Laboratories that prepare culture media, serum and buffers need a small sterile bottle to store, sample and ship them in. The product is a clear, square, single-use media bottle with a screw cap and level marks. A technician opens it in gloves, fills it, keeps it in a refrigerator or freezer, pours or pipettes from it, and throws it away.

Bottles are sterilised by electron beam after closing. As few materials as possible should touch the medium. The outside is wiped with 70% ethanol. The bottle is never autoclaved, nor heated while shut.

This is a cheap throwaway item, so cost matters greatly. We need 1,000,000 a year.

| Item | Target or limit |
|---|---|
| Contents | 125 mL, marked every 25 mL, within 2.5 mL |
| Room above 125 mL for freezing | at least 25 mL |
| Existing tray pocket | 53 mm square |
| Height, closed | at most 120 mm |
| Mass, empty and closed | at most 55 g |
| Opening for pipettes and nozzles | at least 25 mm clear |
| Neck and cap standard | 38-430: neck thread 37.2 mm, cap thread 37.6 mm, pitch 4.23 mm, 24 mm or more free below the rim |
| Filling-line fork, lifts by the neck | 37 mm slot, 3 mm thick |
| Cap travel | at most 3 turns |
| Torque | closing at most 2.5 N m, opening at most 2 N m |
| Leak test, shut, room temperature | 0.7 bar difference, briefly |
| Carton load on the closed top | 100 N over a 20 mm circle |
| Storage | −80 to 60 °C |
| Pouring | empties by 150° of tilt |
| Standing | stable on a 10° slope, empty or full |

The designer's answer:

**What the brief loads**

Three cases size the bottle. The leak test bends the flat sides, which are the weakest shape for pressure. The seal must survive deep cold, where plastics shrink at different rates. The carton load presses on the middle of the cap. Weight is minor: a full bottle weighs about 1.7 N.

**Filling a 53 mm pocket**

The body is 52.4 mm across the flats. The level lines stand 0.3 mm proud of one face, so the widest place is 52.7 mm, with 0.3 mm to spare.

A 45° shoulder joins the body to the neck. It meets the corners 51.8 mm up, before a 5 mm blend, and the neck at 69 mm. The closed height is 106.3 mm. The upright corners and heel have a 6 mm radius, and the inside only narrows towards the mouth, so no pocket holds liquid.

| Choice | Alternative | Why it loses |
|---|---|---|
| 45° shoulder | 60° | adds 12.6 mm; 118.9 mm leaves almost nothing under the limit |
| | 30° | runs dry only at 150°, with no margin |
| PET body | glass | the same 28.4 cm³ weighs 71 g |
| | PP | cloudy, so the level is harder to read |
| Tapered seal ring in the cap | separate liner | a third material at the medium and another piece to fit |
| | straight plug | a mouth 0.2 mm off size changes a 0.2 mm squeeze per side by half |
| Blown from a parison | moulded preform, then blown | a better neck, but a second set of tools |

**A wall between two limits**

The wall is 1.4 mm. For the leak test I treat the body as a long square tube with a 51 mm middle line: 0.5 × 0.07 × (51/1.4)² = 46 MPa in the corners. PET yields at about 55 MPa. The round corners, base and shoulder help, but a blown parison thins most in the corners, and below about 1.3 mm there the same sum passes the yield. The moulding trial must measure them, and the parison be thickened if they fall short. With a 1.0 mm wall the same sum gives 92 MPa and proves nothing.

Thicker costs mass. At 1.4 mm the bottle weighs 28.4 cm³ × 1.38 = 39 g, and the cap about 9 g. A 1.7 mm wall would bring the pair to about 56 g, over the limit.

**Marks that follow the inside**

The inside section is 49.6² − 0.858 × 4.6² = 2,442 mm², so 25 mL takes 10.24 mm. The top line stands 53.2 mm up. Below it, 51.8 × 2,442 = 126.5 mL, less about 2 mL for the heel and base dome, leaves about 124.5 mL. The shoulder and neck hold about 50 mL more. Water needs 11 mL of that to freeze.

**A neck for a cap, a fork and a drip**

The 38-430 thread makes 2.5 turns. Both halves are drawn to a common 37.5 mm, which leaves no play; the moulds must be cut to the standard's 37.2 and 37.6 mm, which leave 0.2 mm a side. The helix angle is about 2°, against a friction angle of 11° even at a low friction of 0.2, so the thread holds itself.

A 42 mm ring on the 34.7 mm neck rests on the fork. With the neck hard against one tine, the other still has 1.35 mm under the ring, 0.75 mm of it flat and the rest its rounded edge. The top of the ring is 25.3 mm below the rim, which leaves the standard's 24 mm free.

Above the thread the neck tapers to 30.8 mm outside and 28 mm inside. The 34.2 mm lip therefore stands out 1.7 mm a side, to break the last drop.

**One cone is both seal and stop**

A ring under the cap's top carries a cone 20° from the axis. It wedges into the rounded edge of the mouth. The ring is 0.6 mm thick at the tip and 1.6 mm at the root, so it acts as a spring. The last 47° of turn squeeze it by 0.2 mm a side: 0.2 / tan 20° = 0.55 mm of travel. If the mouth is 0.2 mm off size, the cap stops 23° earlier or later at much the same squeeze.

Nothing else may touch first. The rim keeps over 1 mm free under the ceiling, and the skirt stops 1.5 mm above the support ring. The rim sits 23.8 mm inside the cap, so on a neck with only 24 mm the skirt still clears by 0.2 mm. If the mouth of such a neck is also 0.2 mm too wide, the skirt lands just before the full squeeze.

I estimate 420 N around the seat, still to be tested. That gives:

- Pull in the thread: 420 × sin 20° = 144 N. The leak test lifts the cap with 0.07 × π × 14.1² = 44 N.
- Closing torque at a friction of 0.24: 0.24 × 420 × 14.1 at the seat, plus 144 × 18 × 0.28 in the thread, or about 2.2 N m.
- Opening torque at 60% of that: about 1.3 N m.

**A cap top that carries cartons**

The top is 2.2 mm thick and slightly domed. As a flat disc resting on the seal ring, it is bent by about 11.1 N mm per mm at its middle under 100 N: 6 × 11.1 / 2.2² = 14 MPa. At 1.5 mm it would bear 30 MPa, about where PP yields. Sixty-four ribs give gloves a grip above a smooth band.

**Materials and tools**

| Piece | Material | Process | What it asks of the shape |
|---|---|---|---|
| Bottle | PET, clear, in an extrusion-blow grade | blow moulding from a programmed parison | two halves parted through opposite corners, so all four flats draw; level lines with 45° flanks; a groove for the base weld |
| Cap | PP medical, white, in a radiation-stable grade | injection moulding, gated at the middle of the top | an unscrewing core; plain bore within the thread's crests; 1.5° draft outside and 1° on the seal ring |

A blow pin sizes the mouth, so no cutting leaves chips or a rough seat. The base is pushed up 3 mm over a 30 mm circle, and the weld lies in a groove 0.5 mm deep, off the bench. There are no bought parts.

**From mould to bag**

1. Trim the parison waste, then cool and inspect both pieces.
2. Stand the bottle in a square nest.
3. Lower the cap; the lip and upper neck centre it before the threads meet.
4. Screw it down with a torque-limited chuck.
5. Leak-test samples, bag and sterilise.

**Check against the brief**

| Target | Verdict |
|---|---|
| Marks within 2.5 mL | met by the drawn sizes, 0.6 mL low at worst; wall spread to be tested |
| 25 mL for freezing | met, about 50 mL |
| 53 mm pocket | met by the drawn sizes, 52.7 mm over the lines; only 0.3 mm is left for moulding scatter and for any bulge as the contents freeze, which is to be tested |
| 120 mm high | met, 106.3 mm |
| 55 g | met, 48 g |
| 25 mm opening | met, 28 mm |
| 38-430 | pitch and free length met; thread diameters met only once the moulds are cut to 37.2 and 37.6 mm; caps of other makes need a trial |
| Fork | met by the drawn sizes: at least 1.35 mm of ring over each tine, and about 4 mm of straight neck for its 3 mm |
| 3 turns | met, 2.5 |
| Torque | to be tested; 2.2 and 1.3 N m estimated |
| 0.7 bar | to be tested; about 46 MPa in the body as a long tube |
| 100 N on top | to be tested, including creep, and with the seal ring, neck and shoulder that carry the load down |
| −80 to 60 °C | to be tested; see below |
| Empties by 150° | met, just past 135° |
| 10° slope | met; the flat foot reaches 20.2 mm from the middle, and 20.2 / tan 10° = 115 mm is higher than the bottle |
| Few materials at the medium | met, two: PET and PP |
| Electron beam, ethanol | materials suit; to be tested |
| 1,000,000 a year, cheap | both processes suit; not costed, so piece and tool prices are to be worked out before release |

**Where it is weak**

- At −80 °C the PP ring shrinks about 0.06 mm a side more than the PET mouth. Once the squeeze has relaxed to 60%, only about 0.06 mm remains.
- At 60 °C PP yields at roughly half its room-temperature stress, close to the 14 MPa in the cap's top. The carton load must be tried at that heat, and the top thickened if it sags.
- PET is brittle below −40 °C, and the PP cap already below about 0 °C, so a frozen bottle must not be dropped. This stays open for shipping: the buyer must say what drop it has to survive, and a cold drop test must show whether the grades or the packing have to change.
- The parison route is the least certain choice. The solid support ring, the lip, a clean bore behind the thread and an even wall all need a moulding trial. A moulded preform is the fallback.
- The cap's skirt is only 1.4 mm thick between the ribs at the top of its thread.
- The level lines carry no numerals.
- Alkalis and aromatic or chlorinated solvents attack the bottle.

design.py (build123d, millimetres) builds the pieces and their assembly, and ends with product, the parts list, where each made piece names the folder of its shop programs. Its other words: bodies: what moves as one, the first standing still; joints: a tree, each at 0 in the pose drawn; holds_by: the pair that keeps a setting, or hand, or load; stops: copies that meet at the end of a range; order: each copy with the way it comes from, and how far; show: about six seconds of the product at work; comes_out: pulls right out; yearly: how many are made in a year; spec: the ratings, loads, sizes and flows of such a product.

FILE: design.py
"""Square PET media bottle, 125 mL, with a linerless PP screw cap."""
from math import cos, pi, radians, sin, tan

from build123d import *


# Bottle
SIDE = 52.4
CORNER_R = 6  # upright corners and heel
SHOULDER_Z, SHOULDER_ANGLE = 69, 45
ARCH_R = 5  # blend between the flats and the shoulder
WALL = 1.4  # even up to the rim, where a preform's neck is thicker
PUSH_UP_D, PUSH_UP_H = 30, 3  # as broad as will strip from a mould of two halves
PARTING = -45  # the mould parts through two corners
RELIEF_R, RELIEF_H = 2.5, 0.5  # a groove along the parting keeps the base weld off the bench
NECK_D, NECK_R = 34.7, 2
RING_D, RING_T, RING_R, RING_Z = 42, 1.4, 0.6, 75.1  # support ring; RING_R rounds its edge and its roots
RIM_Z, LIP_D, LIP_H = 101.1, 34.2, 0.9  # pouring lip
MOUTH_D, THROAT_H = 28, 3

# 38-430 finish: neck 37.2 and cap 37.6, both drawn at 37.5; one start, right hand, round form 1.2 deep; 24 or more clear under the rim
THREAD_D, PITCH, TURNS, THREAD_Z = 37.5, 4.23, 2.5, 78.5
THREAD_TOP = THREAD_Z + TURNS * PITCH
RUN_OUT = 0.8

# A line for each 25 mL, engraved in the mould and spaced by the inside section
TICKS, TICK_ML, TOP_TICK_Z = 5, 25, 53.2
TICK_L, TICK_W, TICK_H = 7, 0.9, 0.3
TICK_STEP = TICK_ML * 1000 / ((SIDE - 2 * WALL) ** 2 - (4 - pi) * (CORNER_R - WALL) ** 2)

# Cap, with heights from the skirt's edge
HEIGHT = 106.3
CAP_D, CAP_H, CAP_DRAFT = 41.7, 29, 1.5
CAP_Z = HEIGHT - CAP_H
CAP_DEPTH = RIM_Z - CAP_Z  # to the seated rim: under the 24 of a 38-430 neck, so that it seals before the skirt lands
DOME_R, EDGE_R = 95, 2
BAND_H = 10
RIBS, RIB_R, RIB_H, RIB_STEP = 64, 0.85, 0.3, 0.1  # the crests lie RIB_STEP inside the band
RIB_FOOT = 1  # the grooves between them slope out to the band
TOP_T, INSIDE_R = 2.2, 1.2
ENTRY_D = 39  # lead-in under the thread
CAP_THREAD_Z, CAP_THREAD_TOP = THREAD_Z - CAP_Z, THREAD_TOP - CAP_Z + RUN_OUT  # mostly behind the thicker band, with some to spare
BORE_D, BORE_TOP_D = 35.2, 34.9  # within the thread's crests, so that the core unscrews

# Seal: a springy ring under the cap's top. The thread wedges its cone into the rounded mouth, which is also the stop
SEAL_ANGLE, SEAL_DRAFT = 20, 1  # its cone and its other faces, from the axis
SEAL_BELOW, SEAL_ABOVE = 1.8, 0.6  # the cone's reach from the seated rim
SEAL_TIP, SEAL_ROOT_R = 0.6, 0.6
SEAL_SQUEEZE = 0.2  # a side, set by the closing torque whatever the mouldings' scatter; 0.06 of it shrinks away at -80 C
SEAT_R = MOUTH_D / 2 + WALL * (1 - cos(radians(SEAL_ANGLE)))  # the circle on which cone and mouth touch
SEAT_Z = CAP_DEPTH - LIP_H + WALL * sin(radians(SEAL_ANGLE))

UP = (Align.CENTER, Align.CENTER, Align.MIN)


def blown_form(inset=0):
    """The bottle's skin, or with an inset the room within it, which only narrows from body to mouth, so that it drains."""
    neck, throat, lip = NECK_D / 2, MOUTH_D / 2 + WALL, LIP_D / 2
    shoulder_foot = SHOULDER_Z - (SIDE - neck) * tan(radians(SHOULDER_ANGLE))
    with BuildPart() as form:
        # square body with round corners and heel
        with Locations((0, 0, inset)):
            Box(SIDE - 2 * inset, SIDE - 2 * inset, RIM_Z - inset, align=UP)
        fillet(form.edges() - form.edges().group_by(Axis.Z)[-1], CORNER_R - inset)
        # push-up, shoulder, neck, taper and throat; the wall turns out into the lip, which rounds the mouth
        with BuildSketch(Plane.XZ) as profile:
            with BuildLine():
                TangentArc((0, PUSH_UP_H), (PUSH_UP_D / 2, 0), tangent=(1, 0))
                Polyline((PUSH_UP_D / 2, 0), (SIDE, 0), (SIDE, shoulder_foot), (neck, SHOULDER_Z), (neck, THREAD_TOP + RUN_OUT),
                         (throat, RIM_Z - THROAT_H), (throat, RIM_Z - LIP_H), (lip, RIM_Z - LIP_H), (lip, HEIGHT), (0, HEIGHT))
                mirror(about=Plane.YZ)
            make_face()
            fillet(profile.vertices().filter_by_position(Axis.Y, SHOULDER_Z - 1, SHOULDER_Z + 1), NECK_R)
            if inset:
                offset(amount=-inset)
            split(bisect_by=Plane.YZ)
        revolve(axis=Axis.Z, mode=Mode.INTERSECT)
        # relief for the base weld
        with Locations(Location((0, 0, RELIEF_H - RELIEF_R), (0, 0, PARTING))):
            Cylinder(RELIEF_R + inset, 2 * SIDE, rotation=(0, 90, 0), mode=Mode.SUBTRACT)
        # arches, where the shoulder cuts the flats
        shoulder = form.faces().filter_by(GeomType.CONE).sort_by(SortBy.AREA)[-1]
        arches = shoulder.edges().filter_by(GeomType.LINE, reverse=True).sort_by(Axis.Z)[:-1]
        fillet(arches, ARCH_R - inset)
    return form.part


def make_bottle(hollow=True):
    neck, thread = NECK_D / 2, THREAD_D / 2
    with BuildPart() as bottle:
        add(blown_form())
        # support ring
        with Locations((0, 0, RING_Z)):
            Cylinder(RING_D / 2, RING_T)
        fillet(bottle.edges().filter_by(GeomType.CIRCLE).filter_by_position(Axis.Z, RING_Z - RING_T, RING_Z + RING_T), RING_R)
        with BuildSketch(Plane.XZ):
            Polygon((neck, THREAD_Z - RUN_OUT), (thread, THREAD_Z), (thread, THREAD_TOP), (neck, THREAD_TOP + RUN_OUT), align=None)
        revolve(axis=Axis.Z)
        # scale lines, from the middle of the front face to the left
        with BuildSketch(Plane.XZ.offset(SIDE / 2)):
            with Locations([(-TICK_L / 2, TOP_TICK_Z - n * TICK_STEP) for n in range(TICKS)]):
                SlotOverall(TICK_L, TICK_W)
        extrude(amount=TICK_H, taper=45)
        if hollow:
            add(blown_form(WALL), mode=Mode.SUBTRACT)
    return bottle.part


def skirt_r(z):
    return CAP_D / 2 - z * tan(radians(CAP_DRAFT))


def seal_r(z):
    return SEAT_R + SEAL_SQUEEZE + (z - SEAT_Z) * tan(radians(SEAL_ANGLE))


def make_cap():
    root, foot = RIB_STEP + RIB_H, BAND_H + RIB_FOOT
    tip, knee, draft = CAP_DEPTH - SEAL_BELOW, CAP_DEPTH + SEAL_ABOVE, tan(radians(SEAL_DRAFT))
    with BuildPart() as cap:
        # smooth band and the wall behind the ribs
        with BuildSketch(Plane.XZ):
            Polygon((0, 0), (skirt_r(0), 0), (skirt_r(BAND_H), BAND_H), (skirt_r(foot) - root, foot),
                    (skirt_r(CAP_H) - root, CAP_H), (0, CAP_H), align=None)
        revolve(axis=Axis.Z)
        # grip ribs, leaning with the draft
        with Locations((0, 0, BAND_H - RIB_R)), PolarLocations(skirt_r(BAND_H - RIB_R) - RIB_STEP - RIB_R, RIBS):
            Cylinder(RIB_R, CAP_H - BAND_H, rotation=(0, -CAP_DRAFT, 0), align=UP)
        # dome and its round edge, in which the ribs run out
        with BuildSketch(Plane.XZ) as crown:
            Polygon((0, 0), (skirt_r(0), 0), (skirt_r(CAP_H), CAP_H), (0, CAP_H), align=None)
            with Locations((0, CAP_H - DOME_R)):
                Circle(DOME_R, mode=Mode.INTERSECT)
            fillet(crown.vertices().sort_by(Axis.X)[-2], EDGE_R)
        revolve(axis=Axis.Z, mode=Mode.INTERSECT)
        with BuildSketch(Plane.XZ) as inside:
            # lead-in, 38-430 thread and plain bore, up to a ceiling that follows the dome
            Polygon((0, 0), (ENTRY_D / 2, 0), (THREAD_D / 2, CAP_THREAD_Z), (THREAD_D / 2, CAP_THREAD_TOP),
                    (BORE_D / 2, CAP_THREAD_TOP + RUN_OUT), (BORE_TOP_D / 2, CAP_H), (0, CAP_H), align=None)
            with Locations((0, CAP_H - DOME_R)):
                Circle(DOME_R - TOP_T, mode=Mode.INTERSECT)
            fillet(inside.vertices().sort_by(Axis.Y)[-2], INSIDE_R)
            # seal ring
            Polygon((seal_r(tip) - SEAL_TIP, tip), (seal_r(tip), tip), (seal_r(knee), knee), (seal_r(knee) + (CAP_H - knee) * draft, CAP_H),
                    (seal_r(tip) - SEAL_TIP - (CAP_H - tip) * draft, CAP_H), align=None, mode=Mode.SUBTRACT)
            fillet(inside.vertices().sort_by(Axis.Y)[-3:-1], SEAL_ROOT_R)
        revolve(axis=Axis.Z, mode=Mode.SUBTRACT)
    return cap.part


if __name__ == "__main__":
    bottle, cap = make_bottle(), make_cap()
    assembly = Compound(children=[
        Location((0, 0, 0)) * bottle,  # Bottle-1
        Location((0, 0, CAP_Z)) * cap,  # Cap-1
    ])

NECK_THREAD = {"male": True, "d": THREAD_D, "pitch": PITCH, "from": [0, 0, THREAD_TOP], "to": [0, 0, THREAD_Z]}
CAP_THREAD = {"male": False, "d": THREAD_D, "pitch": PITCH, "from": [0, 0, CAP_THREAD_Z], "to": [0, 0, CAP_THREAD_TOP]}
FREE, CLEAR = 360 * TURNS, 360 * 7  # degrees: the threads part; the skirt is clear above the rim
SEATED = round(360 * SEAL_SQUEEZE / tan(radians(SEAL_ANGLE)) / PITCH)  # degrees: the cone meets the mouth
LIFT = round((CLEAR - FREE) / 360 * PITCH)
DRAIN = 90 + SHOULDER_ANGLE  # the tilt at which the shoulder runs dry
ON_RIBS, ON_FLAT = [skirt_r(18), 0, CAP_Z + 18], [SIDE / 2, 0, 30]
CAP_N, EMPTY_N, FULL_N = 0.09, 0.4, 1.6  # weights of the cap and of the open bottle

product = {
    "name": "Square PET media bottle, 125 mL",
    "yearly": 1000000,
    "pieces": {
        "Bottle": {"folder": "bottle", "material": "PET", "finish": "clear", "threads": [NECK_THREAD]},
        "Cap": {"folder": "cap", "material": "PP medical", "finish": "white plastic", "threads": [CAP_THREAD]},
    },
    "bodies": {"bottle": ["Bottle-1"], "cap": ["Cap-1"]},
    # Only the first TURNS are thread; from there to CLEAR the hand lifts the cap straight, without turning it
    "joints": [{"name": "unscrew", "type": "screw", "on": "bottle", "moves": "cap", "at": [0, 0, THREAD_Z], "axis": [0, 0, 1],
                "pitch": PITCH, "range": [0, CLEAR], "comes_out": True, "holds_by": ["Cap-1", "Bottle-1"]}],
    "stops": [{"joint": "unscrew", "at": 0, "between": ["Cap-1", "Bottle-1"]}],
    # The cap is lowered onto the neck and screwed down its last TURNS
    "order": [{"put": ["Bottle-1"]}, {"put": ["Cap-1"], "from": [0, 0, 1], "travel": 30}],
    "show": [{"move": {"unscrew": FREE}, "seconds": 1.8}, {"move": {"unscrew": CLEAR}, "seconds": 1.2},
             {"move": {"unscrew": FREE}, "seconds": 1.2}, {"move": {"unscrew": 0}, "seconds": 1.8}],
    "spec": {
        "size": [SIDE, SIDE, HEIGHT], "grams": 48,
        "mates": [["Bottle-1", "38-430 neck"], ["Cap-1", "38-430 cap"]],
        "wetted": ["Bottle-1", "Cap-1"], "meets": ["water", "ethanol"], "range_c": [-80, 60],
        # One mouth fills and empties it; 0.7 bar is the leak test of the shut bottle, and it is no pressure vessel
        "flows": [{"of": "water", "bar": 0.7, "in": [0, 0, TOP_TICK_Z], "out": [RING_D, 0, RIM_Z],
                   "open": {"unscrew": CLEAR}, "shut": {"unscrew": 0}}],
        "loads": [{"on": "Cap-1", "newtons": 100, "way": [0, 0, -1]}, {"in": "Bottle-1", "bar": 0.7}],  # stacking; leak test
        "acts": [
            {"act": "lift", "mate": "bench", "from": 0, "to": 100, "grip": "Bottle-1", "at": ON_FLAT,
             "by": ["weight"], "curve": [[0, FULL_N + CAP_N], [100, FULL_N + CAP_N]], "source": "worked"},
            {"act": "screw cap open", "joint": "unscrew", "from": 0, "to": FREE, "grip": "Cap-1", "at": ON_RIBS, "hold": "Bottle-1",
             "by": [["Cap-1", "Bottle-1"]], "curve": [[0, 1300], [SEATED, 10], [FREE, 5]],
             "source": "worked; breakaway taken at 0.6 of the closing torque"},
            {"act": "take cap off", "mate": "38-430 neck", "from": 0, "to": LIFT, "grip": "Cap-1", "at": ON_RIBS, "hold": "Bottle-1",
             "by": ["weight"], "curve": [[0, CAP_N], [LIFT, CAP_N]], "source": "worked"},
            {"act": "pipette through the mouth", "mate": "serological pipette", "from": 0, "to": 95, "hold": "Bottle-1",
             "by": ["clear bore"], "curve": [[0, 0], [95, 0]], "source": "worked"},
            {"act": "tilt to pour", "mate": "receiving flask", "from": 0, "to": DRAIN, "grip": "Bottle-1", "at": ON_FLAT,
             "by": ["weight"], "curve": [[0, FULL_N], [66, FULL_N], [80, 1.1], [90, 0.7], [105, 0.45], [DRAIN, EMPTY_N]], "source": "worked"},
            {"act": "set cap on", "mate": "38-430 neck", "from": LIFT, "to": 0, "grip": "Cap-1", "at": ON_RIBS, "hold": "Bottle-1",
             "by": ["weight"], "curve": [[LIFT, -CAP_N], [1, -CAP_N], [0, 2]], "source": "worked; 2 N is a usual push to find the thread"},
            {"act": "screw cap close", "joint": "unscrew", "from": FREE, "to": 0, "grip": "Cap-1", "at": ON_RIBS, "hold": "Bottle-1",
             "by": [["Cap-1", "Bottle-1"]], "curve": [[FREE, 5], [SEATED, 10], [0, 2200]],
             "source": "worked: the squeeze presses the seat with 420 N, at a friction of 0.24; 1900 to 2900 is usual for 38 mm caps"},
        ],
    },
}
